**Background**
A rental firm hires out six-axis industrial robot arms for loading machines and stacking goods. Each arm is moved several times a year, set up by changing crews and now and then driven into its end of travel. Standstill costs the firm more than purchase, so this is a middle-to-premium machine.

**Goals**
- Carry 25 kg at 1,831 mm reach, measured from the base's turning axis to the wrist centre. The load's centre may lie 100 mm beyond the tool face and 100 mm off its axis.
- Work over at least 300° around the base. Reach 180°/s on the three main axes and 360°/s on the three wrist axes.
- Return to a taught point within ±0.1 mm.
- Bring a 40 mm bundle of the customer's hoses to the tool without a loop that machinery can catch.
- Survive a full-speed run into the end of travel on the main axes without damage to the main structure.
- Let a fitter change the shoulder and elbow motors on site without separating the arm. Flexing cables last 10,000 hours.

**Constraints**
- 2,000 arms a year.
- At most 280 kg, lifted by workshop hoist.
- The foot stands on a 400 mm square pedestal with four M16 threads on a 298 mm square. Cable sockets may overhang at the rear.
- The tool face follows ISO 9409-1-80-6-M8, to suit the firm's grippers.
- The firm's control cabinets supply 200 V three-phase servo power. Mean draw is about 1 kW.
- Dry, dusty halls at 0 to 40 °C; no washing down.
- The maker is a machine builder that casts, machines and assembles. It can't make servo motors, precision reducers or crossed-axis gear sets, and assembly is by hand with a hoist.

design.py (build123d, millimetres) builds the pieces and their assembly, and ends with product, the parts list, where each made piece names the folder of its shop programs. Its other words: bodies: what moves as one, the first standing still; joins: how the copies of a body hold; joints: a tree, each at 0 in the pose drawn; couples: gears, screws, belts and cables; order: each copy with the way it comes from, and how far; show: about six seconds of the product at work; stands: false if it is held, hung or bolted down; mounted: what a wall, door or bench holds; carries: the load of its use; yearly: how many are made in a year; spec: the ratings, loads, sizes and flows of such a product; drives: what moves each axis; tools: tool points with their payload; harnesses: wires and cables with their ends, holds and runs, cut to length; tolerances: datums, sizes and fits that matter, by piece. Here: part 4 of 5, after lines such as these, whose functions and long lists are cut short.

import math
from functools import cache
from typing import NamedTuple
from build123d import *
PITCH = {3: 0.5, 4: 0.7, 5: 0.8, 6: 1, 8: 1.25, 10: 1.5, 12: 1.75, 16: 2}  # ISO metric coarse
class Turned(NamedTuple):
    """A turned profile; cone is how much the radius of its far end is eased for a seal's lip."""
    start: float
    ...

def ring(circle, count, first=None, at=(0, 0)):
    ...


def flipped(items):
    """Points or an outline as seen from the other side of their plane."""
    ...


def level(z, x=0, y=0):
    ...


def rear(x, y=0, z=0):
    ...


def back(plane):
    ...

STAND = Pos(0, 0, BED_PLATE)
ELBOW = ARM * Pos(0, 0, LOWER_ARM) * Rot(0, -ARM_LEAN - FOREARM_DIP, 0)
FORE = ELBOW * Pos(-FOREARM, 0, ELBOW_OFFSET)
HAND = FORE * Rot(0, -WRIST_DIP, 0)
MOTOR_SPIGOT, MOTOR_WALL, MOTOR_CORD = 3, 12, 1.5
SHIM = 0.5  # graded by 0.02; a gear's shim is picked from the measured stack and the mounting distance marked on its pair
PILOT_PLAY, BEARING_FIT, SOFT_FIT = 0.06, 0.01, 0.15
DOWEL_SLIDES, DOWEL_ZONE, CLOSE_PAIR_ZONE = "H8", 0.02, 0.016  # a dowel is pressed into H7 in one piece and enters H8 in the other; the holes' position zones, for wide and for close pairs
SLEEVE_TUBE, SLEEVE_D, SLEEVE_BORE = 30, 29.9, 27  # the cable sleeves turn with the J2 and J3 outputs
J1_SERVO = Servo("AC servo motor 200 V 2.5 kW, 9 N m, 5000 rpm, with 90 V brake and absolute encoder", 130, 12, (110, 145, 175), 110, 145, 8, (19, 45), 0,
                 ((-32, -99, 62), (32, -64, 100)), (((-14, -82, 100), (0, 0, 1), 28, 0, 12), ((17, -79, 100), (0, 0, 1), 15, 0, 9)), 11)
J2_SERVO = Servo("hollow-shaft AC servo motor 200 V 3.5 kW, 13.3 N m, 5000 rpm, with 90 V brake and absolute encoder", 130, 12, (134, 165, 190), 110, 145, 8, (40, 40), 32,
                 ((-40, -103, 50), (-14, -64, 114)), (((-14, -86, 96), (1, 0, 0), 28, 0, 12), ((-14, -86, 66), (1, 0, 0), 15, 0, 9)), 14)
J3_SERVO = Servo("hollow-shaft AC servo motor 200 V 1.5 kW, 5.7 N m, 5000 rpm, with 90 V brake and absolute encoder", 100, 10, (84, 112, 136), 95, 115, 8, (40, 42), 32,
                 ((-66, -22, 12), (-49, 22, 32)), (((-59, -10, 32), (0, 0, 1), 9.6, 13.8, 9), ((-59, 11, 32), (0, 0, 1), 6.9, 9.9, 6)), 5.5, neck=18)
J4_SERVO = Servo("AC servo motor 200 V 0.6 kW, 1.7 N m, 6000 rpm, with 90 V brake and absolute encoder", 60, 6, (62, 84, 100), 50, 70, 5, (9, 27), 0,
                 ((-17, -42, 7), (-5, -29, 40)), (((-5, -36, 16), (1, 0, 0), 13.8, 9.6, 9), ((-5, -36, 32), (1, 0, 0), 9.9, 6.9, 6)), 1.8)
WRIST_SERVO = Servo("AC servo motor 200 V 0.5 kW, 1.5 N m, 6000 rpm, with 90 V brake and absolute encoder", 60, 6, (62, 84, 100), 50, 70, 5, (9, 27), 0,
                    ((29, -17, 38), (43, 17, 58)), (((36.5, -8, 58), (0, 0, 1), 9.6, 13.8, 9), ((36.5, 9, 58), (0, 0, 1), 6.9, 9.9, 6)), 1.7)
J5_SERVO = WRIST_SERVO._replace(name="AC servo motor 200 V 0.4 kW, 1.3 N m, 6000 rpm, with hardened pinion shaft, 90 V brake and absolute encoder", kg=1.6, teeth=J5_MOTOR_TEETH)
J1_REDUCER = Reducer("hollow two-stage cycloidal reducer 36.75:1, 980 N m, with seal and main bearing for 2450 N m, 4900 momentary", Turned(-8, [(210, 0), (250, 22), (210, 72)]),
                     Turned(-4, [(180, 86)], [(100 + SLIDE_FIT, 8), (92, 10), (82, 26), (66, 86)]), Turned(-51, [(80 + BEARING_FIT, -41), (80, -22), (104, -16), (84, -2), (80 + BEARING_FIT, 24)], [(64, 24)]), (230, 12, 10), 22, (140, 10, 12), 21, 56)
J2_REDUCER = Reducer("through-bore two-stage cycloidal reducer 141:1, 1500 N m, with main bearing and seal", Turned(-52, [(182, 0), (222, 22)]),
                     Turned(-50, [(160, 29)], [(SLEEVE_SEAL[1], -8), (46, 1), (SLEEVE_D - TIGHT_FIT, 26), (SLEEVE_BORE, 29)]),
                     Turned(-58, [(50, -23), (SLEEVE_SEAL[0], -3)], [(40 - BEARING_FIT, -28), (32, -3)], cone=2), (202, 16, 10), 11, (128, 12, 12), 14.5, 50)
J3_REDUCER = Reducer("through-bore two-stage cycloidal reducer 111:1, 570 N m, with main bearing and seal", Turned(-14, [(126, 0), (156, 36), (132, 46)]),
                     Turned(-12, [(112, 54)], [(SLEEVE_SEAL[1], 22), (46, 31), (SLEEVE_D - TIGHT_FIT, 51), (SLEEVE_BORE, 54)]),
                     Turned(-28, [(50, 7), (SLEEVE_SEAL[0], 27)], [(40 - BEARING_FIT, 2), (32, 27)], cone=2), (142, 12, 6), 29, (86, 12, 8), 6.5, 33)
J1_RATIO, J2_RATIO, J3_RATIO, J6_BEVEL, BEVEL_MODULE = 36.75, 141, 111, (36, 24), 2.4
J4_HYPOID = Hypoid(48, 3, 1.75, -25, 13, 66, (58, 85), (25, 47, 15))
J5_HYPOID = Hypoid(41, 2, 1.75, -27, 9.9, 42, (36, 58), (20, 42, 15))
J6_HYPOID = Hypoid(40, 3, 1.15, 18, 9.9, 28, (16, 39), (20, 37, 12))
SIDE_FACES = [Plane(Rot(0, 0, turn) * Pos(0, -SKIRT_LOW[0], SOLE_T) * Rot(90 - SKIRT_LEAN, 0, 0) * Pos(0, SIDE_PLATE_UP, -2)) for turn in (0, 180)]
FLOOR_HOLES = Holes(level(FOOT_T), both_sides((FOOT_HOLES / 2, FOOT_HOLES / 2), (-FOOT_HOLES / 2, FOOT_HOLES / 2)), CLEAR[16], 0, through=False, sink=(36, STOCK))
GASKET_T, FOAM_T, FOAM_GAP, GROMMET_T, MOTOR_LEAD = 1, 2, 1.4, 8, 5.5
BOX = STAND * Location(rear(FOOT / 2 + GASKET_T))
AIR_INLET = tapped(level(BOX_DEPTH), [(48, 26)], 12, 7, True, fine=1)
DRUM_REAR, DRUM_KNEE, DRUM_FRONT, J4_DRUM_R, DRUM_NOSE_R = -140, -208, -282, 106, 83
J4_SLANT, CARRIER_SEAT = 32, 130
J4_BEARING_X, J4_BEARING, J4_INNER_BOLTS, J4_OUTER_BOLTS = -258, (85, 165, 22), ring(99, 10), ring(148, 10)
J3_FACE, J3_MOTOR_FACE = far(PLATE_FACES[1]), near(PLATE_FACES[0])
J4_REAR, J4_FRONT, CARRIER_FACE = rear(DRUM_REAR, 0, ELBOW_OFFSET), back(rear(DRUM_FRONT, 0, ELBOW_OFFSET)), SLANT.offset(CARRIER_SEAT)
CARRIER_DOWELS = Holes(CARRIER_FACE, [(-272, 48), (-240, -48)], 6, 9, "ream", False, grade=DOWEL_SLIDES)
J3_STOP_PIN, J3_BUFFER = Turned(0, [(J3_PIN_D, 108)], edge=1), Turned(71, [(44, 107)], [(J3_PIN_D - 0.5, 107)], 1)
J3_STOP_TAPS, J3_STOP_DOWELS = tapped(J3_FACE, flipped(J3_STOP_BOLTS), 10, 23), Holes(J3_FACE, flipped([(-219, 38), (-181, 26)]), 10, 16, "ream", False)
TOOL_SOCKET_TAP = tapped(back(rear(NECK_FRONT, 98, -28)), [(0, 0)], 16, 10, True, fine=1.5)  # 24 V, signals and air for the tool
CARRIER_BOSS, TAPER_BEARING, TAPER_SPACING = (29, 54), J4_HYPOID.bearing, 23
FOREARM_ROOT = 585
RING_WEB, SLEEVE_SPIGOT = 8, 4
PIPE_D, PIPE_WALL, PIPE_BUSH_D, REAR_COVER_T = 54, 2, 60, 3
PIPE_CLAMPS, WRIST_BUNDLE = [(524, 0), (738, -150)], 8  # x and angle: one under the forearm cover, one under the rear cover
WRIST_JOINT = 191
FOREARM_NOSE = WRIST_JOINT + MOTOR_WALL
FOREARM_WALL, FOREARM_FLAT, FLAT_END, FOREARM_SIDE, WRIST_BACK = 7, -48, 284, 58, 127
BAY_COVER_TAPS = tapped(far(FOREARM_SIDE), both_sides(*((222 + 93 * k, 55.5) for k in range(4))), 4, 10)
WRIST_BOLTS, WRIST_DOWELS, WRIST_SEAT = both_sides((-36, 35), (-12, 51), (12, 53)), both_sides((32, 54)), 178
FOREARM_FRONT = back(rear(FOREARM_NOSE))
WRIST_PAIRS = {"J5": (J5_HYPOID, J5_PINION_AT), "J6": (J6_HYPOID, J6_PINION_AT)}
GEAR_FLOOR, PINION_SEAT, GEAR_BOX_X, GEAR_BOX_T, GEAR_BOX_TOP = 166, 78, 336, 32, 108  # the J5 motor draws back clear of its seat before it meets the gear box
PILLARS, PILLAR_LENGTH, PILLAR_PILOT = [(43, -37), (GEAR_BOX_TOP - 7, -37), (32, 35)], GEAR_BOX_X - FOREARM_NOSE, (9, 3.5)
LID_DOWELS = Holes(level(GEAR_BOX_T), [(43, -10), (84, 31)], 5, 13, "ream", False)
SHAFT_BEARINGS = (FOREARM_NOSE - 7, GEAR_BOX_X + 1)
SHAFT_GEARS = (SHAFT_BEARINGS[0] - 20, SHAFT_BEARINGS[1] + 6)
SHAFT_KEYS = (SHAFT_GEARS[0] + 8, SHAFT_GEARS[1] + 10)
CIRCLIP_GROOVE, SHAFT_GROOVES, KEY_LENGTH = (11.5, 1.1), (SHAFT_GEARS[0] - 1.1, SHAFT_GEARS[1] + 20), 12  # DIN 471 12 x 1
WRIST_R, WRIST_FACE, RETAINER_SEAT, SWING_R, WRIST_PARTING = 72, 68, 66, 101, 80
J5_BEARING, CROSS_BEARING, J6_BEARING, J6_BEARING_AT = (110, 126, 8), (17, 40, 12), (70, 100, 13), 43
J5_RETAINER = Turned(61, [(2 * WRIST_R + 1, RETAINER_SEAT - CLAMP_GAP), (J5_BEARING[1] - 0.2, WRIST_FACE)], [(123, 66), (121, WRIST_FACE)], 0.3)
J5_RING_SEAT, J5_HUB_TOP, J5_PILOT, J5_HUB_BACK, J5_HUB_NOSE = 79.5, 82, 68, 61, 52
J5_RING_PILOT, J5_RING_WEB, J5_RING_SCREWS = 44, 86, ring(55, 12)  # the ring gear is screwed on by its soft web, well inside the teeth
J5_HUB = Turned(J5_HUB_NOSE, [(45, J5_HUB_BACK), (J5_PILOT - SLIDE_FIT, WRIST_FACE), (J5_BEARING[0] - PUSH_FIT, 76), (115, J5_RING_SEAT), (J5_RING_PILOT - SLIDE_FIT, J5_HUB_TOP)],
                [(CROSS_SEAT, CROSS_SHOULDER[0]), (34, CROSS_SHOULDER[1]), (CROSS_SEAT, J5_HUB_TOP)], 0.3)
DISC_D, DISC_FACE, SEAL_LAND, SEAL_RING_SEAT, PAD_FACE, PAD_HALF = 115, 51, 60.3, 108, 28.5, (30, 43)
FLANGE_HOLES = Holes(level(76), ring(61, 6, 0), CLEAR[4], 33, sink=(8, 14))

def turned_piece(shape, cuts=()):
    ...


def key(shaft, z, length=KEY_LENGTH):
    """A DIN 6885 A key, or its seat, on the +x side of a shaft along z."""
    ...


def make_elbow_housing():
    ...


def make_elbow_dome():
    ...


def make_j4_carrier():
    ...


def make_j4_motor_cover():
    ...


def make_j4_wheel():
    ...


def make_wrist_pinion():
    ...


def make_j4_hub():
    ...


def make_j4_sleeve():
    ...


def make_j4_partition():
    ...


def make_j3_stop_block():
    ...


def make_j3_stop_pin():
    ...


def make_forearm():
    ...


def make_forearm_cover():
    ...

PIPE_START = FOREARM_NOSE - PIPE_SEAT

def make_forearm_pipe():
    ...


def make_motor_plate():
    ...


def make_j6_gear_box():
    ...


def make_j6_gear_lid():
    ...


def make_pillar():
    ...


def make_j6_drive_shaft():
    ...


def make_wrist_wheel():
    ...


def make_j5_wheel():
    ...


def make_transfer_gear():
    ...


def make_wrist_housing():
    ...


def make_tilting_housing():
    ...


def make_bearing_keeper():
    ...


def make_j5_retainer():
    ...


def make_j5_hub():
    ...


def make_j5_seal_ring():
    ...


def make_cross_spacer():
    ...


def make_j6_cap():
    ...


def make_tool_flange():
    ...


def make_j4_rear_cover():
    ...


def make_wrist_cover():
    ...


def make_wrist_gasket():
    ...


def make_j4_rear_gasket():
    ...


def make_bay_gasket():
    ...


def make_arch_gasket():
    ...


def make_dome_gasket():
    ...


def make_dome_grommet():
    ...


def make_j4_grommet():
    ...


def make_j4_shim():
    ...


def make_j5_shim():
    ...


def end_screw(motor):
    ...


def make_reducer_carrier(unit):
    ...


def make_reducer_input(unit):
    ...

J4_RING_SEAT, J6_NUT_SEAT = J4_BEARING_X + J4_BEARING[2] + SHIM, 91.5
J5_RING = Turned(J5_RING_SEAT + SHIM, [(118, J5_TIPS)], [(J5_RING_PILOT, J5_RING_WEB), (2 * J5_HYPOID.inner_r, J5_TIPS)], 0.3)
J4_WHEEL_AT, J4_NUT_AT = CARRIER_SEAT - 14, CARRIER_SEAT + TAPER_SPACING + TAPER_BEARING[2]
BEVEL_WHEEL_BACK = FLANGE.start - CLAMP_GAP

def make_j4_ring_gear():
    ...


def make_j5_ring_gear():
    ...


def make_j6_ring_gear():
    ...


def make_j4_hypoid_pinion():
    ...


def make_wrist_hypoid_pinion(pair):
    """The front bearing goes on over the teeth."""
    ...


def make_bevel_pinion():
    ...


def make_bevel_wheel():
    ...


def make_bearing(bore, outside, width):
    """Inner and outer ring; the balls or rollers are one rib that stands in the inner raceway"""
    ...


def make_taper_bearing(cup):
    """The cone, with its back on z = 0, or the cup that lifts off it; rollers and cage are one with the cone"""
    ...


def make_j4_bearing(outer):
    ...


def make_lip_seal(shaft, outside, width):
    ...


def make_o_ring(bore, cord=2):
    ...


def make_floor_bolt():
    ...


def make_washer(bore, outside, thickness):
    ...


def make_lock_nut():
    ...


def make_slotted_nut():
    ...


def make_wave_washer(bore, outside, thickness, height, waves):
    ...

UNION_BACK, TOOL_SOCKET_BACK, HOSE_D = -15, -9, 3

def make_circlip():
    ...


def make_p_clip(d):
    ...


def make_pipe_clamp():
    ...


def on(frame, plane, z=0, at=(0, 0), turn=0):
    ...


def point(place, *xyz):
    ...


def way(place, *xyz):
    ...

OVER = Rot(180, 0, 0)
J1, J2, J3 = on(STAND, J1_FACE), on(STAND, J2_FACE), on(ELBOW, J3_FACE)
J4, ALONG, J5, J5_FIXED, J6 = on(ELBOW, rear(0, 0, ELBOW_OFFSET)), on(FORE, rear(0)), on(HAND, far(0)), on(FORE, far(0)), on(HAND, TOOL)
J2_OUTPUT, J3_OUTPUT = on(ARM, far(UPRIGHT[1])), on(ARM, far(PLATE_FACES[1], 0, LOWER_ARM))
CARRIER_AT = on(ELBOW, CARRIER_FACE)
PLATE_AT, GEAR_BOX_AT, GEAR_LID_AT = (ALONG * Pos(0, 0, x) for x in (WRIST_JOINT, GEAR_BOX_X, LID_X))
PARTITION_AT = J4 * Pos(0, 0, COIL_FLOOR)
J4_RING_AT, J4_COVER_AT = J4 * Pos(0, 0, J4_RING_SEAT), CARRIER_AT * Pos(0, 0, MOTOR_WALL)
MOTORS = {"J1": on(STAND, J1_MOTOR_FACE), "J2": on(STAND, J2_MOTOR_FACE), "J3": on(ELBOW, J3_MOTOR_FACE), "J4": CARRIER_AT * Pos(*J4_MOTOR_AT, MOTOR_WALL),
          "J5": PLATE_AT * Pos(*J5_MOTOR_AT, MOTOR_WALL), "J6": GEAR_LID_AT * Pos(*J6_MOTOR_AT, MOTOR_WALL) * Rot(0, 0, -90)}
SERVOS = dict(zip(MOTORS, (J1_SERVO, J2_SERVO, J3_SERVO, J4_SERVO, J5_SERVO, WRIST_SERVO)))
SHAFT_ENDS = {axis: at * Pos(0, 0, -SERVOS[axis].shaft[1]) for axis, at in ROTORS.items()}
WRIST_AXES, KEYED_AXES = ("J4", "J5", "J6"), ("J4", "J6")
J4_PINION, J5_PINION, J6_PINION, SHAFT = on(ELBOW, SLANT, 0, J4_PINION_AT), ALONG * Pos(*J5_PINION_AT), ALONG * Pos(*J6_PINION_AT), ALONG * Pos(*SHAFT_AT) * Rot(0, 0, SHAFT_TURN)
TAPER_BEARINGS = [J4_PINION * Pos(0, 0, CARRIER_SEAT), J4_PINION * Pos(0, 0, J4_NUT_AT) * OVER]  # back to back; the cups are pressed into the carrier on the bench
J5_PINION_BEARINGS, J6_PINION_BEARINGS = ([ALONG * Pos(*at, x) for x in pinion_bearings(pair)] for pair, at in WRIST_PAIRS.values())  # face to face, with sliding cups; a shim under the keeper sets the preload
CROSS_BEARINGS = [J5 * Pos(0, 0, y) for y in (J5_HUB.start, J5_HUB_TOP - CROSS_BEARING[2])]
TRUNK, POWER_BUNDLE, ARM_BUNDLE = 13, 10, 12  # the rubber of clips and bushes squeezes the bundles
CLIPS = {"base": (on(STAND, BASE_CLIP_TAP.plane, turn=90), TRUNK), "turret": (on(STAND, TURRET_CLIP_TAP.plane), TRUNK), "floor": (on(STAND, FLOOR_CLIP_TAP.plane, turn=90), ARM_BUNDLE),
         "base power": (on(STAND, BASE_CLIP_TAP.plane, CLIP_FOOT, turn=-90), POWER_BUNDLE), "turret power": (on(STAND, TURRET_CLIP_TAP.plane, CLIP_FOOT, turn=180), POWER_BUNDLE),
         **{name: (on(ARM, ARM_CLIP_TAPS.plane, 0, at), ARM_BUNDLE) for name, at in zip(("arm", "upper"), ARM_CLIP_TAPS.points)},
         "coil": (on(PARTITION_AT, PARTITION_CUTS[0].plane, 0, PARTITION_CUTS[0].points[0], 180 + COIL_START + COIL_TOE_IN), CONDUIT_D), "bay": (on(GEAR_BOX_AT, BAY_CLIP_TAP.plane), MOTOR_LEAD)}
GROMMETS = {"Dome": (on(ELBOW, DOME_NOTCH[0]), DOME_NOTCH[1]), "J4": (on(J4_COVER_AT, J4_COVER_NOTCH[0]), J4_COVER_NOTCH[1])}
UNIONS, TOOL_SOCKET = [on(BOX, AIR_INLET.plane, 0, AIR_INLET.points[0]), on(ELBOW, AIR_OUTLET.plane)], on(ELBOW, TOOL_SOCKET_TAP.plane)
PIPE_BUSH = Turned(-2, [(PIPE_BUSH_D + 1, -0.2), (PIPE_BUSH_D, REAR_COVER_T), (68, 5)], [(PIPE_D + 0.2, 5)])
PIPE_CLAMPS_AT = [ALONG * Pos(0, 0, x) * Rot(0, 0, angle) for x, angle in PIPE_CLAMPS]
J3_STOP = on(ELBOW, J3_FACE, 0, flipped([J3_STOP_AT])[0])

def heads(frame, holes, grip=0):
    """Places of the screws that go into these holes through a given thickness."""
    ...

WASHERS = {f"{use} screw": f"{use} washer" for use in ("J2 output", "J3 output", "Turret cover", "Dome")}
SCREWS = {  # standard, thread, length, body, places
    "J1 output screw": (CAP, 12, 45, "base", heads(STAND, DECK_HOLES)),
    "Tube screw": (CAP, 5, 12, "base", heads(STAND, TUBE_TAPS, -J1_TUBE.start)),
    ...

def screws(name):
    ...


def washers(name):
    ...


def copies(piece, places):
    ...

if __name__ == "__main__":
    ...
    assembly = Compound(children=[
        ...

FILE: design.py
        J3_OUTPUT * make_reducer_carrier(J3_REDUCER),  # J3 reducer carrier-1
        J3 * make_reducer_input(J3_REDUCER),  # J3 reducer input-1
        J3 * Pos(0, 0, -4) * make_o_ring(123),  # J3 O-ring-1
        ELBOW * make_elbow_housing(),  # Elbow housing-1
        ELBOW * make_elbow_dome(),  # Elbow dome-1
        on(ELBOW, J3_MOTOR_FACE) * make_dome_gasket(),  # Dome gasket-1
        GROMMETS["Dome"][0] * Pos(0, 0, -GROMMET_T / 2) * make_dome_grommet(),  # Dome grommet-1
        GROMMETS["J4"][0] * Pos(0, 0, -GROMMET_T / 2) * make_j4_grommet(),  # J4 grommet-1
        J3 * make_j3_stop_block(),  # J3 stop block-1
        J3_STOP * make_j3_stop_pin(),  # J3 stop pin-1
        J3_STOP * turned_piece(J3_BUFFER),  # J3 buffer-1
        *copies(turned_piece(Turned(0, [(10, 40)])), heads(ELBOW, J3_STOP_DOWELS, -15)),  # J3 stop dowel
        CARRIER_AT * make_j4_carrier(),  # J4 carrier-1
        J4_COVER_AT * make_j4_motor_cover(),  # J4 motor cover-1
        *copies(turned_piece(Turned(0, [(6, 20)])), heads(ELBOW, CARRIER_DOWELS, -8)),  # Carrier dowel
        *copies(make_wrist_pinion(), [SHAFT_ENDS[axis] for axis in KEYED_AXES]),  # Wrist pinion
        *copies(make_washer(4.3, 12, 1), [SHAFT_ENDS[axis] * OVER for axis in KEYED_AXES]),  # Wrist pinion washer
        J4_PINION * make_j4_hypoid_pinion(),  # J4 hypoid pinion-1
        J4_PINION * Pos(0, 0, J4_WHEEL_AT) * make_j4_wheel(),  # J4 wheel-1
        J4_RING_AT * Pos(0, 0, -SHIM) * make_j4_shim(),  # J4 shim-1
        J4_PINION * key(TAPER_BEARING[0], J4_WHEEL_AT + 7),  # J4 key-1
        *copies(make_taper_bearing(False), TAPER_BEARINGS),  # Taper bearing inner ring
        *copies(make_taper_bearing(True), TAPER_BEARINGS),  # Taper bearing outer ring
        J4_PINION * Pos(0, 0, J4_NUT_AT) * make_slotted_nut(),  # J4 lock nut-1
        J5 * Pos(0, 0, J6_NUT_SEAT) * make_lock_nut(),  # Lock nut-1
        J4_PINION * Pos(0, 0, CARRIER_SEAT + CARRIER_BOSS[1]) * turned_piece(Turned(-7, [(TAPER_BEARING[1] + SOFT_FIT, 0)])),  # Sealing cap-1
        J4 * Pos(0, 0, J4_BEARING_X) * make_j4_bearing(False),  # J4 bearing inner ring-1
        J4 * Pos(0, 0, J4_BEARING_X) * make_j4_bearing(True),  # J4 bearing outer ring-1
        J4 * Pos(0, 0, DRUM_FRONT) * make_lip_seal(110, 130, 12),  # J4 front seal-1
        ALONG * Pos(0, 0, FOREARM_ROOT) * make_j4_hub(),  # J4 hub-1
        J4_RING_AT * make_j4_ring_gear(),  # J4 ring gear-1
        J4_RING_AT * Pos(0, 0, RING_WEB) * make_j4_sleeve(),  # J4 sleeve-1
        PARTITION_AT * make_j4_partition(),  # J4 partition-1
        PARTITION_AT * Pos(0, 0, 11) * OVER * make_lip_seal(85, 100, 9),  # J4 rear seal-1
        CLIPS["coil"][0] * make_p_clip(CLIPS["coil"][1]),  # Coil clip-1
        on(ELBOW, J4_REAR) * make_j4_rear_gasket(),  # J4 rear gasket-1
        on(ELBOW, J4_REAR, GASKET_T) * make_j4_rear_cover(),  # J4 rear cover-1
        on(ELBOW, J4_REAR, GASKET_T) * turned_piece(PIPE_BUSH),  # Pipe bush-1
        FORE * make_forearm(),  # Forearm-1
        FORE * make_forearm_cover(),  # Forearm cover-1
        on(FORE, BAY_COVER_TAPS.plane) * make_bay_gasket(),  # Bay gasket-1
        ALONG * Pos(0, 0, FOREARM_NOSE) * make_arch_gasket(),  # Arch gasket-1
        ALONG * Pos(0, 0, PIPE_START) * make_forearm_pipe(),  # Forearm pipe-1
        *copies(make_pipe_clamp(), PIPE_CLAMPS_AT),  # Pipe clamp
        PLATE_AT * make_motor_plate(),  # Motor plate-1
        *copies(turned_piece(Turned(0, [(5, 24)])), [*(PLATE_AT * Pos(*at, -6) for at in WRIST_DOWELS), *heads(GEAR_BOX_AT, LID_DOWELS, -12)]),  # Wrist dowel
        *copies(make_pillar(), [PLATE_AT * Pos(*at, MOTOR_WALL) for at in PILLARS]),  # Pillar
        GEAR_BOX_AT * make_j6_gear_box(),  # J6 gear box-1
        GEAR_LID_AT * make_j6_gear_lid(),  # J6 gear lid-1
        CLIPS["bay"][0] * make_p_clip(MOTOR_LEAD),  # Bay clip-1
        SHAFT * make_j6_drive_shaft(),  # J6 drive shaft-1
        *copies(make_bearing(12, 24, 6)[0], [SHAFT * Pos(0, 0, x) for x in SHAFT_BEARINGS]),  # Shaft bearing inner ring
        *copies(make_bearing(12, 24, 6)[1], [SHAFT * Pos(0, 0, x) for x in SHAFT_BEARINGS]),  # Shaft bearing outer ring
        SHAFT * Pos(0, 0, SHAFT_GEARS[1]) * make_wave_washer(20.6, 23.8, 0.25, 1.2, 3),  # Shaft wave washer-1
        J5_PINION * Pos(0, 0, GEAR_FLOOR) * make_j5_wheel(),  # J5 wheel-1
        SHAFT * Pos(0, 0, SHAFT_GEARS[1]) * make_wrist_wheel(),  # Wrist wheel-1
        *copies(make_transfer_gear(), [J6_PINION * Pos(0, 0, GEAR_FLOOR), SHAFT * Pos(0, 0, SHAFT_BEARINGS[0]) * OVER]),  # Transfer gear
        *copies(key(12, 0), [*(at * Pos(0, 0, GEAR_FLOOR + 10) for at in (J5_PINION, J6_PINION)), *(SHAFT * Pos(0, 0, x) for x in SHAFT_KEYS)]),  # Wrist key
        *copies(make_circlip(), [*(at * Pos(0, 0, GEAR_FLOOR + 20.05) for at in (J5_PINION, J6_PINION)), *(SHAFT * Pos(0, 0, x + 0.05) for x in SHAFT_GROOVES)]),  # Circlip
        J5_PINION * make_wrist_hypoid_pinion(J5_HYPOID),  # J5 hypoid pinion-1
        J6_PINION * make_wrist_hypoid_pinion(J6_HYPOID),  # J6 hypoid pinion-1
        *copies(make_bearing(*J5_HYPOID.bearing)[0], J5_PINION_BEARINGS),  # J5 pinion bearing inner ring
        *copies(make_bearing(*J5_HYPOID.bearing)[1], J5_PINION_BEARINGS),  # J5 pinion bearing outer ring
        J5_PINION * Pos(0, 0, GEAR_FLOOR - SHIM) * make_washer(30, 41.9, SHIM),  # J5 pinion shim-1
        *copies(make_bearing(*J6_HYPOID.bearing)[0], J6_PINION_BEARINGS),  # J6 pinion bearing inner ring
        *copies(make_bearing(*J6_HYPOID.bearing)[1], J6_PINION_BEARINGS),  # J6 pinion bearing outer ring
        J6_PINION * Pos(0, 0, GEAR_FLOOR - SHIM) * make_washer(26, 36.9, SHIM),  # J6 pinion shim-1
        ALONG * Pos(0, 0, GEAR_FLOOR) * make_bearing_keeper(),  # Bearing keeper-1
        FORE * make_wrist_housing(),  # Wrist housing-1
        J5_FIXED * Pos(0, 0, WRIST_BACK) * make_wrist_gasket(),  # Wrist gasket-1
        J5_FIXED * Pos(0, 0, WRIST_BACK + GASKET_T) * make_wrist_cover(),  # Wrist cover-1
        J5 * Pos(0, 0, WRIST_FACE) * make_bearing(*J5_BEARING)[0],  # J5 bearing inner ring-1
        J5 * Pos(0, 0, WRIST_FACE) * make_bearing(*J5_BEARING)[1],  # J5 bearing outer ring-1
        J5_FIXED * make_j5_retainer(),  # J5 retainer-1
        J5_FIXED * Pos(0, 0, J5_RETAINER.start) * make_lip_seal(DISC_D, 123, 5),  # J5 seal-1
        J5 * make_j5_hub(),  # J5 hub-1
        J5 * make_j5_seal_ring(),  # J5 seal ring-1
        J5 * Pos(0, 0, J5_RING_SEAT) * make_j5_shim(),  # J5 shim-1
        J5 * make_cross_spacer(),  # Cross spacer-1
        *copies(make_washer(17.1, 22, SHIM), [J5 * Pos(0, 0, y) for y in (J5_HUB.start - SHIM, J5_HUB_TOP)]),  # Cross shim
        J6 * Pos(0, 0, J6_BEARING_AT - SHIM) * make_washer(70.1, 79, SHIM),  # Bevel shim-1
        J5 * make_j5_ring_gear(),  # J5 ring gear-1
        J5 * make_j6_ring_gear(),  # J6 ring gear-1
        J5 * make_bevel_pinion(),  # Bevel pinion-1
        *copies(make_bearing(*CROSS_BEARING)[0], CROSS_BEARINGS),  # Cross bearing inner ring
        *copies(make_bearing(*CROSS_BEARING)[1], CROSS_BEARINGS),  # Cross bearing outer ring
        HAND * make_tilting_housing(),  # Tilting housing-1
        J6 * make_bevel_wheel(),  # Bevel wheel-1
        J6 * Pos(0, 0, 14) * make_lip_seal(55, 63, 5),  # J6 rear seal-1
        J6 * Pos(0, 0, J6_BEARING_AT) * make_bearing(*J6_BEARING)[0],  # J6 bearing inner ring-1
        J6 * Pos(0, 0, J6_BEARING_AT) * make_bearing(*J6_BEARING)[1],  # J6 bearing outer ring-1
        J6 * make_j6_cap(),  # J6 cap-1
        J6 * Pos(0, 0, 71) * OVER * make_lip_seal(80, 92, 7),  # J6 front seal-1
        J6 * make_tool_flange(),  # Tool flange-1
        *copies(make_floor_bolt(), heads(STAND, FLOOR_HOLES, 3)),  # Floor bolt
        *screws("J1 output screw"),  # J1 output screw
        *screws("Tube screw"),  # Tube screw
        *screws("Side plate screw"),  # Side plate screw
        *screws("Box screw"),  # Box screw
        *screws("Socket screw"),  # Socket screw
        *screws("Board screw"),  # Board screw
        *screws("Battery case screw"),  # Battery case screw
        *screws("Base clip screw"),  # Base clip screw
        *screws("Earth screw"),  # Earth screw
        *screws("Base grease plug"),  # Base grease plug
        *screws("Centre gear screw"),  # Centre gear screw
        *screws("J1 case screw"),  # J1 case screw
        *screws("J1 motor screw"),  # J1 motor screw
        *screws("J1 pinion screw"),  # J1 pinion screw
        *screws("J2 case screw"),  # J2 case screw
        *screws("J2 motor screw"),  # J2 motor screw
        *screws("Turret bracket screw"),  # Turret bracket screw
        *screws("Turret clip screw"),  # Turret clip screw
        *screws("Turret cover screw"),  # Turret cover screw
        *screws("Turret grease plug"),  # Turret grease plug
        *screws("J2 output screw"),  # J2 output screw
        *screws("J3 output screw"),  # J3 output screw
        *screws("Buffer screw"),  # Buffer screw
        *screws("Arm clip screw"),  # Arm clip screw
        *screws("Arm cap screw"),  # Arm cap screw
        *screws("Arm grease plug"),  # Arm grease plug
        *screws("J3 case screw"),  # J3 case screw
        *screws("J3 motor screw"),  # J3 motor screw
        *screws("J3 stop screw"),  # J3 stop screw
        *screws("Partition screw"),  # Partition screw
        *screws("Pipe screw"),  # Pipe screw
        *screws("Arm earth screw"),  # Arm earth screw
        *screws("Dome bracket screw"),  # Dome bracket screw
        *screws("Dome screw"),  # Dome screw
        *screws("J4 bearing screw"),  # J4 bearing screw
        *screws("Carrier screw"),  # Carrier screw
        *screws("Carrier rim screw"),  # Carrier rim screw
        *screws("J4 motor screw"),  # J4 motor screw
        *screws("J4 cover screw"),  # J4 cover screw
        *screws("Coil clip screw"),  # Coil clip screw
        *screws("Rear cover screw"),  # Rear cover screw
        *screws("Elbow grease plug"),  # Elbow grease plug
        *screws("Forearm screw"),  # Forearm screw
        *screws("Forearm cover screw"),  # Forearm cover screw
        *screws("Forearm plug"),  # Forearm plug
        *screws("Wrist screw"),  # Wrist screw
        *screws("Motor plate screw"),  # Motor plate screw
        *screws("Pillar screw"),  # Pillar screw
        *screws("Gear box screw"),  # Gear box screw
        *screws("Lid foot screw"),  # Lid foot screw
        *screws("J5 motor screw"),  # J5 motor screw
        *screws("J6 motor screw"),  # J6 motor screw
        *screws("Keeper screw"),  # Keeper screw
        *screws("Bay clip screw"),  # Bay clip screw
        *screws("Gear box grease plug"),  # Gear box grease plug
        *screws("Wrist grease plug"),  # Wrist grease plug
        *screws("Hand grease plug"),  # Hand grease plug
        *screws("J5 retainer screw"),  # J5 retainer screw
        *screws("Wrist cover screw"),  # Wrist cover screw
        *screws("J5 ring screw"),  # J5 ring screw
        *screws("Tilting housing screw"),  # Tilting housing screw
        *screws("J6 cap screw"),  # J6 cap screw
        *screws("Flange screw"),  # Flange screw
        *screws("J4 pinion screw"),  # J4 pinion screw
        *screws("J6 pinion screw"),  # J6 pinion screw
        *washers("J2 output screw"),  # J2 output washer
        *washers("J3 output screw"),  # J3 output washer
        *washers("Turret cover screw"),  # Turret cover washer
        *washers("Dome screw"),  # Dome washer
    ])


# ================================================================ the product
YELLOW, BLACK, STEEL = "#f2c811 paint", "black paint", "steel"
IRON, CAST_ALLOY, PLATE_ALLOY, SHEET_ALLOY, GEAR_STEEL, C45 = "ductile iron", "aluminium A356", "aluminium 6061-T6", "aluminium 5052-H32", "case-hardening steel 16MnCr5", "steel C45"
TOUGH_STEEL = "alloy steel 42CrMo4"  # bought quenched and tempered
DUCTILE_STEEL, FOAM = "structural steel S355", ("foam", "black rubber")  # closed-cell neoprene foam, self-adhesive

MADE = {
    "Base": (IRON, BLACK), "Side plate": ("steel DC01", BLACK), "J1 cable tube": (C45, "blackened steel"), "Box gasket": ("rubber NBR", "black rubber"), "Connector box": (CAST_ALLOY, BLACK),
    "Backup board": ("FR4", "green plastic"), "Centre gear": (GEAR_STEEL, STEEL), "J1 pinion": (GEAR_STEEL, STEEL), "Turret": (IRON, YELLOW), "Turret cover": ("ABS", YELLOW),
    "Cover bracket": ("mild steel S235", "zinc steel"), "Cover stay": ("mild steel S235", "zinc steel"), "Turret stop pin": (DUCTILE_STEEL, "blackened steel"),
    "J2 cable sleeve": ("stainless steel 304", "stainless steel"), "J3 cable sleeve": ("stainless steel 304", "stainless steel"), "Lower arm": (CAST_ALLOY, YELLOW),
    "Shoulder gasket": ("rubber NBR", "black rubber"), "Shoulder cap": (SHEET_ALLOY, YELLOW), "Arm gasket": ("rubber NBR", "black rubber"), "Arm cap": (SHEET_ALLOY, YELLOW),
    "Elbow housing": (CAST_ALLOY, YELLOW), "Elbow dome": ("ABS", YELLOW), "J3 stop block": (TOUGH_STEEL, "zinc steel"),
    "J4 carrier": (CAST_ALLOY, BLACK), "J4 motor cover": ("ABS", "black plastic"), "Wrist pinion": (GEAR_STEEL, STEEL), "J4 wheel": (GEAR_STEEL, STEEL), "J4 hub": (C45, "blackened steel"),
    "J4 sleeve": (C45, "blackened steel"), "J4 partition": (PLATE_ALLOY, "aluminium"), "J4 rear cover": (SHEET_ALLOY, BLACK), "Forearm": (CAST_ALLOY, YELLOW), "Forearm cover": ("ABS", YELLOW),
    "Forearm pipe": ("aluminium 6063-T6", "aluminium"), "Motor plate": (PLATE_ALLOY, BLACK), "Pillar": ("free-cutting steel 11SMnPb30", "zinc steel"), "J6 gear box": (PLATE_ALLOY, "aluminium"),
    "J6 gear lid": (PLATE_ALLOY, "aluminium"), "J6 drive shaft": (TOUGH_STEEL, STEEL), "Wrist wheel": (GEAR_STEEL, STEEL), "Transfer gear": (GEAR_STEEL, STEEL),
    "Bearing keeper": (TOUGH_STEEL, "blackened steel"), "Wrist housing": (CAST_ALLOY, BLACK), "Wrist gasket": ("rubber NBR", "black rubber"), "Wrist cover": (SHEET_ALLOY, BLACK),
    "J5 retainer": (C45, "blackened steel"), "J5 hub": (C45, STEEL), "Tilting housing": (CAST_ALLOY, BLACK), "J6 cap": (C45, "blackened steel"), "Tool flange": (C45, "blackened steel"),
    "J3 stop pin": (DUCTILE_STEEL, "blackened steel"), "J5 seal ring": (TOUGH_STEEL, "ground steel"), "Cross spacer": (C45, STEEL), "J4 shim": ("stainless steel 304", "stainless steel"),
    "J5 shim": ("stainless steel 304", "stainless steel"), "J4 rear gasket": ("rubber NBR", "black rubber"), "Bay gasket": FOAM, "Arch gasket": FOAM, "Dome gasket": FOAM, "Dome grommet": FOAM, "J4 grommet": FOAM,
    "J5 wheel": (GEAR_STEEL, STEEL)}


def bought(name, grams, material="steel", finish=STEEL, **more):
    return {"bought": name, "grams": round(grams, 1), "material": material, "finish": finish, **more}


def threads(d, points, start, end, male=False, pitch=None):
    return [{"male": male, "d": d, "pitch": pitch or PITCH[d], "from": [*at, start], "to": [*at, end]} for at in points]


def motor_pieces(name, motor):
    grams, tip = 1000 * motor.kg, -motor.shaft[1]
    return {f"{name} motor stator": bought(motor.name, 0.58 * grams, finish=BLACK), f"{name} motor brake": bought(motor.name, 0.17 * grams, finish="dark grey paint"),
            f"{name} motor encoder": bought(motor.name, 0.03 * grams, "aluminium", "#c0281e paint"),
            f"{name} motor rotor": bought(motor.name, 0.22 * grams, threads=[] if motor.bore or motor.teeth else threads(end_screw(motor), [(0, 0)], tip + 0.3, tip + 3 * end_screw(motor)))}


def reducer_pieces(axis, unit, input_grams):
    circle, count, thread = unit.carrier_bolts
    grams, face = 1000 * unit.kg, unit.carrier.outside[0][1]
    return {f"{axis} reducer case": bought(unit.name, 0.37 * grams, finish="blackened steel"), f"{axis} reducer input": bought(unit.name, input_grams),
            f"{axis} reducer carrier": bought(unit.name, 0.63 * grams - input_grams, threads=threads(thread, ring(circle, count), face, face - 2 * thread)),
            f"{axis} O-ring": {"bought": f"ORING {unit.case.outside[0][0] - 3}x2"}}


def bearing_pieces(name, sold_as, grams, inner=0.4):
    return {f"{name} bearing {side} ring": bought(sold_as, share * grams, "bearing steel", "ground steel") for side, share in (("inner", inner), ("outer", 1 - inner))}


def seal(size, grams):
    return bought(f"rotary shaft seal {size}, FKM", grams, "rubber", "black rubber")


def hypoid_set(pair):
    return f"hypoid gear set {pair.teeth}:{pair.starts}, module {pair.module}, hardened and lapped as a pair"


BEVEL_SET = f"straight bevel gear set {J6_BEVEL[0]}:{J6_BEVEL[1]}, module {BEVEL_MODULE}, hardened and lapped as a pair"
J4_BEARING_NAME, SOCKET_NAME = "bolted crossed roller bearing 85 x 165 x 22, static 50 kN", "heavy-duty bulkhead socket size 10 B, 42 crimp contacts and two earth terminals, 250 V 10 A"
POWER_SOCKET_NAME = "heavy-duty modular bulkhead socket size 16 B, crimp modules of 4 x 40 A 830 V (two), 12 x 10 A 250 V and 17 x 10 A 160 V, frame with two earth terminals"
PIECES = {
    **{name: {"folder": name.lower().replace(" ", "_"), "material": material, "finish": finish} for name, (material, finish) in MADE.items()},
    **{name: {"bought": f"{standard} M{d}x{length}"} for name, (standard, d, length, _, _) in SCREWS.items()},
    **{name: {"bought": f"ISO7089 M{SCREWS[screw][1]}"} for screw, name in WASHERS.items()},
    **{f"{name} motor O-ring": {"bought": f"ORING {motor.pilot - 2 * MOTOR_CORD:g}x{MOTOR_CORD}"} for name, motor in (("Turret", J1_SERVO), ("J3", J3_SERVO), ("Wrist", WRIST_SERVO))},
    **motor_pieces("J1", J1_SERVO), **motor_pieces("J2", J2_SERVO), **motor_pieces("J3", J3_SERVO), **motor_pieces("J4", J4_SERVO), **motor_pieces("J5", J5_SERVO), **motor_pieces("Wrist", WRIST_SERVO),
    **reducer_pieces("J1", J1_REDUCER, 1200), **reducer_pieces("J2", J2_REDUCER, 180), **reducer_pieces("J3", J3_REDUCER, 180),
    **bearing_pieces("Centre", "thin section ball bearing 61816, 80 x 100 x 10", 150), **bearing_pieces("Taper", "taper roller bearing 32005 X, 25 x 47 x 15", 115, 0.67),  # the rollers stay on its cone
    **bearing_pieces("Shaft", "BEARING 6901", 11),  # with two rubber seals
    **bearing_pieces("J5 pinion", "taper roller bearing 32004 X, 20 x 42 x 15", 97), **bearing_pieces("J6 pinion", "taper roller bearing 32904, 20 x 37 x 12", 56),
    **bearing_pieces("Cross", "angular contact ball bearing 7203 B, 17 x 40 x 12", 65),
    **bearing_pieces("J5", "thin crossed roller bearing 110 x 126 x 8", 150), **bearing_pieces("J6", "crossed roller bearing 70 x 100 x 13", 350),
    "J4 bearing inner ring": bought(J4_BEARING_NAME, 1000, "bearing steel", "ground steel"),
    "J4 bearing outer ring": bought(J4_BEARING_NAME, 1500, "bearing steel", "ground steel", threads=threads(5, J4_OUTER_BOLTS, 0, J4_BEARING[2])),
    "J4 ring gear": bought(hypoid_set(J4_HYPOID), 1600), "J4 hypoid pinion": bought(hypoid_set(J4_HYPOID), 480, threads=threads(25, [(0, 0)], J4_NUT_AT - 1, J4_NUT_AT + 7, True, 1.5)),
    "J5 ring gear": bought(hypoid_set(J5_HYPOID), 590, threads=threads(5, J5_RING_SCREWS, J5_RING.start, J5_RING_WEB)), "J5 hypoid pinion": bought(hypoid_set(J5_HYPOID), 400),
    "J6 ring gear": bought(hypoid_set(J6_HYPOID), 300), "J6 hypoid pinion": bought(hypoid_set(J6_HYPOID), 460),
    "Bevel pinion": bought(BEVEL_SET, 280, threads=threads(14, [(0, 0)], J6_NUT_SEAT - 0.5, J6_NUT_SEAT + 8, True, 1)),
    "Bevel wheel": bought(BEVEL_SET, 560, threads=threads(4, FLANGE_HOLES.points, BEVEL_WHEEL_BACK, BEVEL_WHEEL_BACK - 10)),
    "Sleeve seal": seal("40 x 52 x 7", 14), "J1 seal": seal("60 x 72 x 8", 20), "J4 front seal": seal("110 x 130 x 12", 95), "J4 rear seal": seal("85 x 100 x 9", 45), "J5 seal": seal("115 x 123 x 5", 18),
    "J6 rear seal": seal("55 x 63 x 5", 8), "J6 front seal": seal("80 x 92 x 7", 25), "Sealing cap": bought("bore sealing cap 47 x 7, NBR on steel", 18, "rubber", "black rubber"),
    "Floor bolt": {"bought": "ISO4017 M16x50", "finish": "zinc steel"},
    "Floor washer": {"bought": "ISO7089 M16"}, "Lock nut": {"bought": "ISO4035 M14x1"}, "Carrier dowel": {"bought": "ISO2338 6x20"}, "Wrist dowel": {"bought": "ISO2338 5x24"},
    "J1 pinion washer": bought("large washer DIN 9021 M8", 6), "Wrist pinion washer": bought("large washer DIN 9021 M4", 1), "Circlip": bought("shaft circlip DIN 471 12 x 1", 1, "spring steel", flexible=True),
    "J4 key": bought("parallel key DIN 6885 A 8 x 7 x 12", 4.5), "Wrist key": bought("parallel key DIN 6885 A 4 x 4 x 12", 1),
    **{f"{name} shim": bought(f"shim ring {size}, thickness to suit", grams) for name, size, grams in (("J5 pinion", "DIN 988 30 x 42", 2.6), ("J6 pinion", "DIN 988 26 x 37", 2.1), ("Cross", "17 x 22", 0.6), ("Bevel", "70 x 79", 4))},
    "J4 lock nut": bought("slotted lock nut KM 5, M25 x 1.5", 28, threads=threads(25, [(0, 0)], 0, 7, False, 1.5)), "J3 stop dowel": {"bought": "ISO2338 10x40"},
    "J3 buffer": bought("tube buffer 44 x 36, polyurethane 90 Shore A", 46, "TPU", "black rubber"),
    "Centre wave washer": bought("bearing preload wave washer 89 x 99 x 0.6, free height 4.5", 7, "spring steel", flexible=True),
    "Shaft wave washer": bought("bearing preload wave washer 20.6 x 23.8 x 0.25, free height 2", 0.3, "spring steel", flexible=True),
    "Air union": bought(f"push-in bulkhead union for {HOSE_D} mm tube, M12 x 1, 10 bar", 18, "brass", "nickel", threads=threads(AIR_INLET.d, [(0, 0)], 0, UNION_BACK, True, AIR_INLET.fine)),
    "Tool socket": bought("M12 panel socket, 8 poles, 30 V 2 A, IP67, with leads", 22, "brass", "nickel", threads=threads(TOOL_SOCKET_TAP.d, [(0, 0)], 0, TOOL_SOCKET_BACK, True, TOOL_SOCKET_TAP.fine)),
    "Eye bolt": bought("eye bolt DIN 580 M10, 230 kg, 170 kg on a leaning sling", 110, finish="zinc steel", threads=threads(10, [(0, 0)], 0, -17, True)),
    "Power socket housing": bought(POWER_SOCKET_NAME, 135, "aluminium", "grey paint"), "Power socket insert": bought(POWER_SOCKET_NAME, 160, "PC", "light grey plastic"),
    "Socket housing": bought(SOCKET_NAME, 110, "aluminium", "grey paint"), "Socket insert": bought(SOCKET_NAME, 70, "PC", "light grey plastic"),
    "Battery case": bought("sealed battery case with cap and leads, 4 x C cell, 6 V", 420, "ABS", "black plastic"),
    **{f"{name} clip": bought(f"P-clip {CLIPS[place][1]} mm, rubber-lined steel, M5", 3 + 0.5 * CLIPS[place][1], finish="zinc steel") for name, place in (("Trunk", "base"), ("Power", "base power"), ("Arm", "arm"), ("Coil", "coil"), ("Bay", "bay"))},
    "Pipe clamp": bought(f"double-loop band clamp {PIPE_D} and {WRIST_BUNDLE} mm, stainless", 16, finish="stainless steel"),
    "Clamp bush": bought(f"split cable clamping grommet {ARM_BUNDLE} x {SLEEVE_TUBE}", 11, "rubber", "black rubber"), "Core plug": bought("snap-in plug 46 mm", 9, "HDPE", "#8f917c plastic"),
    "Edge bush": bought("tube end bush 25 x 27", 1, "PA6", "black plastic"), "Hole plug": bought("push-in rubber plug 8.5 mm", 3, "rubber", "#f2c811 rubber"),
    "J2 buffer": bought("stop buffer 48 x 24, polyurethane on a steel core with a 48 x 28 spigot", 480, finish="black rubber"), "Pipe bush": bought("polymer clip bearing 54 x 60 for 3 mm sheet", 6, "PA6", "black plastic")}


def some(name, *numbers):
    return [f"{name}-{k}" for k in numbers]


def first(*names):
    return [f"{name}-1" for name in names]


def motor_copies(axis, parts=("stator", "brake", "encoder")):
    name = "Wrist" if axis == "J6" else axis
    return [f"{name} motor {part}-1" for part in parts]


def motor_ring(axis):
    return dict(zip(MOTORS, some("Turret motor O-ring", 1, 2) + first("J3 motor O-ring") + some("Wrist motor O-ring", 1, 2, 3)))[axis]


def with_washer(name, number):
    return (some(WASHERS[name], number) if name in WASHERS else []) + some(name, number)


def rotor(axis):
    return motor_copies(axis, ["rotor"])


BODIES = {
    "base": first("Base"),
    "turret": first("Turret", "Turret cover", "Cover stay", "J1 reducer case", "J1 O-ring", "J1 seal", "J2 reducer case", "J2 O-ring", "Clamp bush", "Centre wave washer") + motor_copies("J1") + motor_copies("J2")
    + ["Trunk clip-2", "Power clip-2", "Arm clip-3", motor_ring("J1"), motor_ring("J2")] + some("Hole plug", 1, 2, 3) + some("Turret stop pin", 1, 2, 3)
    + some("Cover bracket", 1, 2) + some("Eye bolt", 1, 2) + ["Centre bearing outer ring-2"],
    "lower arm": first("Lower arm", "J2 reducer carrier", "J3 reducer carrier", "Shoulder gasket", "Shoulder cap", "Core plug", "J2 buffer", "J2 cable sleeve", "J3 cable sleeve")
    + some("Arm clip", 1, 2) + some("Edge bush", 1, 2) + some("Sleeve seal", 1, 2, 3, 4) + some("Arm gasket", 1, 2, 3) + some("Arm cap", 1, 2, 3),
    "elbow": first("Elbow housing", "Elbow dome", "J3 reducer case", "J3 O-ring", "J3 buffer", "J3 stop block", "J3 stop pin", "J4 carrier", "J4 motor cover", "Sealing cap", "J4 bearing outer ring",
                   "J4 front seal", "J4 partition", "J4 rear seal", "Coil clip", "J4 rear cover", "J4 rear gasket", "Pipe bush", "Dome gasket", "Dome grommet", "J4 grommet", "Tool socket")
    + some("J3 stop dowel", 1, 2) + motor_copies("J3") + motor_copies("J4") + ["Clamp bush-2"]
    + ["Air union-2", motor_ring("J3"), motor_ring("J4")] + some("Cover bracket", 3, 4, 5) + some("Carrier dowel", 1, 2) + some("Taper bearing outer ring", 1, 2),
    "forearm": first("Forearm", "Forearm cover", "Forearm pipe", "J4 hub", "J4 bearing inner ring", "J4 ring gear", "J4 sleeve", "Motor plate", "J6 gear box", "J6 gear lid", "Bay clip", "Bearing keeper", "Wrist housing",
                     "Wrist gasket", "Wrist cover", "J5 bearing outer ring", "J5 retainer", "J5 seal", "J4 shim", "Bay gasket", "Arch gasket", "Shaft wave washer", "J5 pinion shim", "J6 pinion shim")
    + motor_copies("J5") + motor_copies("J6") + some("Wrist dowel", 1, 2, 3, 4) + some("Pillar", 1, 2, 3) + some("Pipe clamp", 1, 2)
    + some("Shaft bearing outer ring", 1, 2) + some("J5 pinion bearing outer ring", 1, 2) + some("J6 pinion bearing outer ring", 1, 2) + [motor_ring("J5"), motor_ring("J6")],
    "hand": first("Tilting housing", "J5 hub", "J5 seal ring", "J5 shim", "J5 ring gear", "J5 bearing inner ring", "J6 rear seal", "J6 bearing outer ring", "J6 cap", "J6 front seal") + some("Cross bearing outer ring", 1, 2),
    "flange": first("Tool flange", "Bevel wheel", "Bevel shim", "J6 bearing inner ring"),
    "J1 centre gear": first("Centre gear", "J1 reducer input") + some("Centre bearing inner ring", 1, 2),
    "J1 rotor": rotor("J1") + first("J1 pinion", "J1 pinion washer"),
    **{f"{axis} rotor": rotor(axis) + [f"{axis} reducer input-1"] for axis in ("J2", "J3")},
    **{f"{axis} rotor": rotor(axis) + [f"Wrist pinion-{k}", f"Wrist pinion washer-{k}"] for k, axis in enumerate(KEYED_AXES, 1)},
    "J5 rotor": rotor("J5"),
    "J4 pinion": first("J4 hypoid pinion", "J4 wheel", "J4 key", "J4 lock nut") + some("Taper bearing inner ring", 1, 2),
    "J5 pinion": first("J5 hypoid pinion", "J5 wheel", "Wrist key", "Circlip") + some("J5 pinion bearing inner ring", 1, 2),
    "J6 pinion": first("J6 hypoid pinion", "Transfer gear") + ["Wrist key-2", "Circlip-2"] + some("J6 pinion bearing inner ring", 1, 2),
    "J6 shaft": ["J6 drive shaft-1", "Wrist wheel-1", "Transfer gear-2"] + some("Wrist key", 3, 4) + some("Circlip", 3, 4) + some("Shaft bearing inner ring", 1, 2),
    "J6 cross shaft": first("Bevel pinion", "J6 ring gear", "Lock nut", "Cross spacer") + some("Cross shim", 1, 2) + some("Cross bearing inner ring", 1, 2)}
for screw_name, (*_, body_name, screw_places) in SCREWS.items():
    BODIES[body_name] += [copy for k in range(len(screw_places)) for copy in with_washer(screw_name, k + 1)]

PRESSED = {
    "J1 reducer input-1": some("Centre bearing inner ring", 1, 2), "Turret-1": ["J1 seal-1", *some("Turret stop pin", 1, 2, 3), *some("Hole plug", 1, 2, 3)],
    "J2 motor rotor-1": ["J2 reducer input-1"], "J3 motor rotor-1": ["J3 reducer input-1"], "J2 motor encoder-1": ["Clamp bush-1"], "J3 motor encoder-1": ["Clamp bush-2"],
    "J2 reducer carrier-1": ["J2 cable sleeve-1", *some("Sleeve seal", 1, 2)], "J3 reducer carrier-1": ["J3 cable sleeve-1", *some("Sleeve seal", 3, 4)],
    "J3 stop block-1": ["J3 stop pin-1", *some("J3 stop dowel", 1, 2)], "J3 stop pin-1": ["J3 buffer-1"],
    "J4 hypoid pinion-1": first("J4 wheel", "Taper bearing inner ring"),
    "Elbow housing-1": first("J4 front seal", "J4 partition"), "J4 partition-1": ["J4 rear seal-1"],
    "J4 carrier-1": some("Taper bearing outer ring", 1, 2) + some("Carrier dowel", 1, 2) + ["Sealing cap-1"], "Motor plate-1": some("Wrist dowel", 1, 2) + ["Shaft bearing outer ring-1"],
    "J6 gear box-1": some("Wrist dowel", 3, 4), "J6 drive shaft-1": some("Shaft bearing inner ring", 1, 2), "J5 hypoid pinion-1": some("J5 pinion bearing inner ring", 1, 2),
    "J6 hypoid pinion-1": some("J6 pinion bearing inner ring", 1, 2), "J5 hub-1": some("Cross bearing outer ring", 1, 2),
    "J5 retainer-1": ["J5 seal-1"], "Tilting housing-1": first("J6 rear seal", "J5 seal ring"), "J6 cap-1": ["J6 front seal-1"]}
BONDED = [("Edge bush-1", "J2 cable sleeve-1"), ("Edge bush-2", "J3 cable sleeve-1"), ("Bay gasket-1", "Forearm-1"), ("Arch gasket-1", "Motor plate-1"), ("Dome gasket-1", "Elbow housing-1"),
          ("Dome grommet-1", "Elbow dome-1"), ("J4 grommet-1", "J4 motor cover-1")]
SNAPPED = [("Core plug-1", "Lower arm-1"), ("Pipe bush-1", "J4 rear cover-1")]


def dowelled(face, points, size="H7", zone=DOWEL_ZONE):
    """A joint face and its two dowel holes, which are reamed in one set-up and gauged as a pair."""
    return {"datums": [point(Location(face), points[0][0] + 6, points[0][1], 0)],
            "features": [{"at": point(Location(face), *at, -4), "size": size, "position": zone} for at in points]}


TOLERANCES = {
    "Motor plate": dowelled(level(MOTOR_WALL), WRIST_DOWELS), "Forearm": dowelled(FOREARM_FRONT, WRIST_DOWELS, DOWEL_SLIDES), "Wrist housing": dowelled(rear(WRIST_JOINT), WRIST_DOWELS, DOWEL_SLIDES),
    "J6 gear box": dowelled(LID_DOWELS.plane, LID_DOWELS.points, zone=CLOSE_PAIR_ZONE), "J6 gear lid": dowelled(back(level(0)), flipped(LID_DOWELS.points), DOWEL_SLIDES, CLOSE_PAIR_ZONE),
    "J4 carrier": dowelled(back(level(0)), flipped(CARRIER_DOWELS.points)), "J3 stop block": dowelled(back(level(0)), flipped(J3_STOP_DOWELS.points), zone=CLOSE_PAIR_ZONE),
    "Elbow housing": dowelled(CARRIER_FACE, CARRIER_DOWELS.points, DOWEL_SLIDES)}


def hinge(name, fixed, moves, place, travel=None):
    return {"name": name, "type": "hinge", "on": fixed, "moves": moves, "at": point(place), "axis": way(place), **({"range": travel} if travel else {})}


def spins(name, fixed, place, z=0):
    return hinge(name, fixed, name, place * Pos(0, 0, z))


def geared(follows, drive, ratio, *between, **more):
    return {"follows": follows, "drive": drive, "ratio": ratio, "between": list(between), **more}


def drive(axis, rated, peak, speed, **more):
    return {"joint": axis, "by": motor_copies(axis, ["stator", "rotor"]), "rated": rated, "peak": peak, "speed": speed, "brake": True, **more}


# ---------------------------------------------------------------- order of assembly
def put(names, place=None, travel=60):
    """A step: the copies come along the place's z, from its back if the travel is negative."""
    step = {"put": [names] if isinstance(names, str) else names}
    return step if place is None else {**step, "from": way(place, 0, 0, travel), "travel": abs(travel)}


def fasten(name, travel=None):
    """Steps that drive a set of screws, one for each way in."""
    by_way = {}
    for k, at in enumerate(SCREWS[name][4], 1):
        by_way.setdefault(tuple(way(at)), []).append(with_washer(name, k))
    return [{"put": list(names), "from": list(along), "travel": travel or SCREWS[name][2] + 15} for along, sets in by_way.items() for names in zip(*sets)]


def group(name, *steps):
    return {"group": name, "steps": list(steps)}


def bearing(name, number=1):
    return [f"{name} bearing inner ring-{number}", f"{name} bearing outer ring-{number}"]


def motor_group(axis):
    at, steps = MOTORS[axis], [put(motor_copies(axis) + rotor(axis))]
    if SERVOS[axis].bore:
        k = int(axis[1]) - 1
        steps += [put(f"{axis} reducer input-1", at, -50), put(f"Clamp bush-{k}", at, 30)]
    elif not SERVOS[axis].teeth:
        steps += [put(BODIES[f"{axis} rotor"][1], at, -30), put(BODIES[f"{axis} rotor"][2], at, -20), *fasten(f"{axis} pinion screw")]
    return group(f"{axis} motor", *steps)


def fit_motor(axis, travel, driver):
    return [put(motor_ring(axis), MOTORS[axis], 20), motor_group(axis), put(f"@{axis} motor", MOTORS[axis], travel), *fasten(f"{axis} motor screw", driver)]


def reducer_group(axis, at):
    steps = [put(first(f"{axis} reducer case", f"{axis} reducer carrier")), put(f"{axis} O-ring-1", at, -70)]
    if SERVOS[axis].bore:
        k = int(axis[1]) - 1
        steps += [*(put(name, at, -60) for name in some("Sleeve seal", 2 * k - 1, 2 * k)), put(f"{axis} cable sleeve-1", at, -90), put(f"Edge bush-{k}", at, 20)]
    return group(f"{axis} reducer", *steps)


def into_mesh(axis, at, pair, travel):
    """A hypoid pinion winds into the teeth of its ring."""
    return {**put(f"@{axis} pinion shaft", at, travel), "lead": pair.lead, "at": point(at)}


def fit_pinion(axis, at, number):
    return [group(f"{axis} pinion shaft", put(f"{axis} hypoid pinion-1"), put(bearing(f"{axis} pinion", 1), at, -100), put(bearing(f"{axis} pinion", 2), at, 50), put(f"Wrist key-{number}", at * SIDEWAYS, 15)),
            into_mesh(axis, at, WRIST_PAIRS[axis][0], 180), put(f"{axis} pinion shim-1", at, 40)]


SIDEWAYS, FLOOR_BOLTS = Rot(0, 90, 0), some("Floor bolt", 1, 2, 3, 4)
# The robot is built on a stand that leaves the base open below; the floor bolts go in on site.
# The harnesses are laid in as their clips and earth screws go on; pipe clamps and split grommets lie open until then.
ORDER = [
    put("Turret-1"), put(some("Hole plug", 1, 2, 3), STAND, 30), put("Turret stop pin-1", J1), put(some("Turret stop pin", 2, 3), J2, 90), put("J1 seal-1", J1, 80), put("Centre wave washer-1", J1, 80),
    group("centre gear", put("J1 reducer input-1"), put("Centre gear-1", STAND, 50), *fasten("Centre gear screw", 60), put(bearing("Centre", 1), STAND, -50), put(bearing("Centre", 2), STAND, 30)),
    put("@centre gear", J1, 100), reducer_group("J1", J1), put("@J1 reducer", J1, 100), *fasten("J1 case screw", 110),
    put("Base-1", J1, 120), *fasten("J1 output screw", 170), put("J1 cable tube-1", J1, 300), *fasten("Tube screw", 140),
    *(put(f"Side plate-{k}", Location(face), 20) for k, face in enumerate(SIDE_FACES, 1)), *fasten("Side plate screw"), *fasten("Base grease plug"),
    reducer_group("J2", J2), put("@J2 reducer", J2, 280), *fasten("J2 case screw"),
    put(some("Cover bracket", 1, 2) + ["Cover stay-1"], J2, -40), *fasten("Turret bracket screw", 50),
    *fit_motor("J2", 240, 200), *fit_motor("J1", 70, 200),
    put(some("Eye bolt", 1, 2), STAND, 30), *fasten("Turret grease plug"),
    group("lower arm", put("Lower arm-1"), put("J2 buffer-1", J2, -40), *fasten("Buffer screw"), put("Core plug-1", J2, -20), *fasten("Arm grease plug")),
    put("@lower arm", J2), *fasten("J2 output screw", 150),
    group("elbow", put("Elbow housing-1"), reducer_group("J3", J3), put("@J3 reducer", J3, 170), *fasten("J3 case screw", 70), put(["Tool socket-1", "Air union-2"], TOOL_SOCKET, 30),
          group("J3 stop", put("J3 stop block-1"), put(["J3 stop pin-1", *some("J3 stop dowel", 1, 2)], J3, 50), put("J3 buffer-1", J3, 50)),
          put("@J3 stop", J3), *fasten("J3 stop screw"), put(bearing("J4"), J4, 140), *fasten("J4 bearing screw"), put("J4 front seal-1", J4, -30), *fasten("Elbow grease plug", 50)),
    put("@elbow", J3, -60), *fasten("J3 output screw", 120),
    put(some("Cover bracket", 3, 4, 5), J3, -40), *fasten("Dome bracket screw", 50), put("Dome gasket-1", J3, -40),
    put("J4 hub-1", J4, -60), put("J4 shim-1", J4, 120), put("J4 ring gear-1", J4, 120), put("J4 sleeve-1", J4, 110), put("Forearm-1", J4, -40), *fasten("Forearm screw", 200),
    put("J4 partition-1", J4), *fasten("Partition screw"), put("J4 rear seal-1", J4),
    group("J4 pinion shaft", put("J4 hypoid pinion-1"), put("J4 key-1", J4_PINION * SIDEWAYS, 15), put("J4 wheel-1", CARRIER_AT, 70), put("Taper bearing inner ring-1", CARRIER_AT)), into_mesh("J4", J4_PINION, J4_HYPOID, 80),
    group("J4 carrier", put("J4 carrier-1"), put("Taper bearing outer ring-2", CARRIER_AT), put(["Taper bearing outer ring-1", *some("Carrier dowel", 1, 2)], CARRIER_AT, -30)),
    put("@J4 carrier", CARRIER_AT), *fasten("Carrier screw"), *fasten("Carrier rim screw"),
    put("Taper bearing inner ring-2", CARRIER_AT), put("J4 lock nut-1", CARRIER_AT), put("Sealing cap-1", CARRIER_AT, 20), *fit_motor("J4", 40, 120), *fit_motor("J3", 190, 160),
    group("wrist", put("Wrist housing-1"),
          group("J5 gears", put("J5 hub-1"), put(bearing("J5"), J5, -40), put(bearing("Cross", 1), J5, -20), put("Cross spacer-1", J5, 30), put(bearing("Cross", 2), J5, 20), put("Cross shim-1", J5, -20),
                put("J5 shim-1", J5, 30), put("J5 ring gear-1", J5, 30), *fasten("J5 ring screw"),
                put("Bevel pinion-1", J5, -60), put("Cross shim-2", J5, 30), put("J6 ring gear-1", J5, 30), put("Lock nut-1", J5, 20)),
          put("@J5 gears", J5, -70), put("J5 retainer-1", J5, -60), *fasten("J5 retainer screw", 50), put("J5 seal-1", J5, -50),
          group("hand", put("Tilting housing-1"), put("J6 rear seal-1", J6), put("J5 seal ring-1", J5, 20), *fasten("Hand grease plug"),
                group("flange", put("Tool flange-1"), put("J6 front seal-1", J6, -40), put("J6 cap-1", J6, -40), put(bearing("J6"), J6, -30), put("Bevel shim-1", J6, -20), put("Bevel wheel-1", J6, -30), *fasten("Flange screw", 70)),
                put("@flange", J6), *fasten("J6 cap screw", 50)),
          put("@hand", J5, -60), *fasten("Tilting housing screw", 160),
          *fit_pinion("J5", J5_PINION, 1), *fit_pinion("J6", J6_PINION, 2), *fasten("Wrist grease plug"),
          put("Bearing keeper-1", ALONG, 40), *fasten("Keeper screw", 45), put(first("J5 wheel", "Transfer gear"), ALONG, 40), put(some("Circlip", 1, 2), ALONG, 20),
          group("wrist drive", put("Motor plate-1"), put(some("Wrist dowel", 1, 2), ALONG, 30), put(bearing("Shaft", 1), ALONG, 20), *fit_motor("J5", 60, 120),
                put(some("Pillar", 1, 2, 3), ALONG, 120), *fasten("Pillar screw"), put("J6 drive shaft-1", ALONG, 150), put(bearing("Shaft", 2), ALONG),
                put("Shaft wave washer-1", ALONG, 40), put("J6 gear box-1", ALONG), put(some("Wrist dowel", 3, 4), ALONG, 30), *fasten("Gear box grease plug"),
                put("Wrist key-3", SHAFT * SIDEWAYS, 10), {"put": ["Wrist key-4"], "path": [[6 * v for v in way(SHAFT * SIDEWAYS)], [60 * v for v in way(ALONG)]]},
                put("Transfer gear-2", ALONG, -40), put("Circlip-3", ALONG, -20),
                put("Wrist wheel-1", ALONG, 40), put("Circlip-4", ALONG, 20), put("J6 gear lid-1", ALONG, 30), *fasten("Gear box screw"),
                *fit_motor("J6", 60, 120)),
          put("@wrist drive", ALONG), *fasten("Motor plate screw"), put("Wrist gasket-1", J5, 20), put("Wrist cover-1", J5, 20), *fasten("Wrist cover screw")),
    {"put": ["@wrist"], "path": [[-8 * v for v in way(ALONG)], [0, 200, 0]]}, *fasten("Wrist screw"), *fasten("Lid foot screw", 110), *fasten("Forearm plug"),
    group("pipe", put("Forearm pipe-1"), put(some("Pipe clamp", 1, 2), J4, 250)), put("@pipe", J4, 600), *fasten("Pipe screw", 40),
    put("Trunk clip-1", J1, 80), {"put": ["Power clip-1"], "path": [[0, -4, 0], [0, 0, -80]]}, *fasten("Base clip screw", 90), *fasten("Earth screw", 90),
    put("Trunk clip-2", J2, -40), put("Power clip-2", SIDEWAYS, 200), put("Arm clip-3", STAND, 30), *fasten("Turret clip screw", 40),
    put(some("Arm clip", 1, 2), J2, 90), *fasten("Arm clip screw", 100), *fasten("Arm earth screw", 100), put("Coil clip-1", J4), *fasten("Coil clip screw", 60),
    put("Bay clip-1", J5), *fasten("Bay clip screw"), put("Box gasket-1", BOX, 20),
    group("connector box", put("Connector box-1"), *(put(first(f"{name} housing", f"{name} insert"), BOX, 30) for name in ("Power socket", "Socket")), *fasten("Socket screw", 40),
          put("Air union-1", BOX, 30), put("Backup board-1", BOX, -60), *fasten("Board screw", 70), put("Battery case-1", STAND, 20), *fasten("Battery case screw", 90)),
    put("@connector box", BOX, 45), *fasten("Box screw", 90),

    put("J4 rear gasket-1", J4, 30), put("J4 rear cover-1", J4, 30), *fasten("Rear cover screw"), put("Pipe bush-1", J4, 20),
    put("Bay gasket-1", J5, 80), put("Arch gasket-1", J5, 80), put("Forearm cover-1", J5, 80), *fasten("Forearm cover screw", 90),
    group("dome", put("Elbow dome-1"), put("Dome grommet-1", J3, 70)), put("@dome", J3, -220), *fasten("Dome screw"),
    group("J4 cover", put("J4 motor cover-1"), put("J4 grommet-1", CARRIER_AT, -40)), put("@J4 cover", CARRIER_AT, 120), *fasten("J4 cover screw", 120),
    put(["Shoulder gasket-1", *some("Arm gasket", 1, 2, 3)], J2, 20), put(["Shoulder cap-1", *some("Arm cap", 1, 2, 3)], J2, 20), *fasten("Arm cap screw"),
    put("Turret cover-1", J2, -260), *fasten("Turret cover screw"),
    *({"put": some(name, k, k + 2), "path": [[0, 0, 60], [0, side * 250, 0]]} for name in ("Floor washer", "Floor bolt") for k, side in ((1, 1), (2, -1)))]
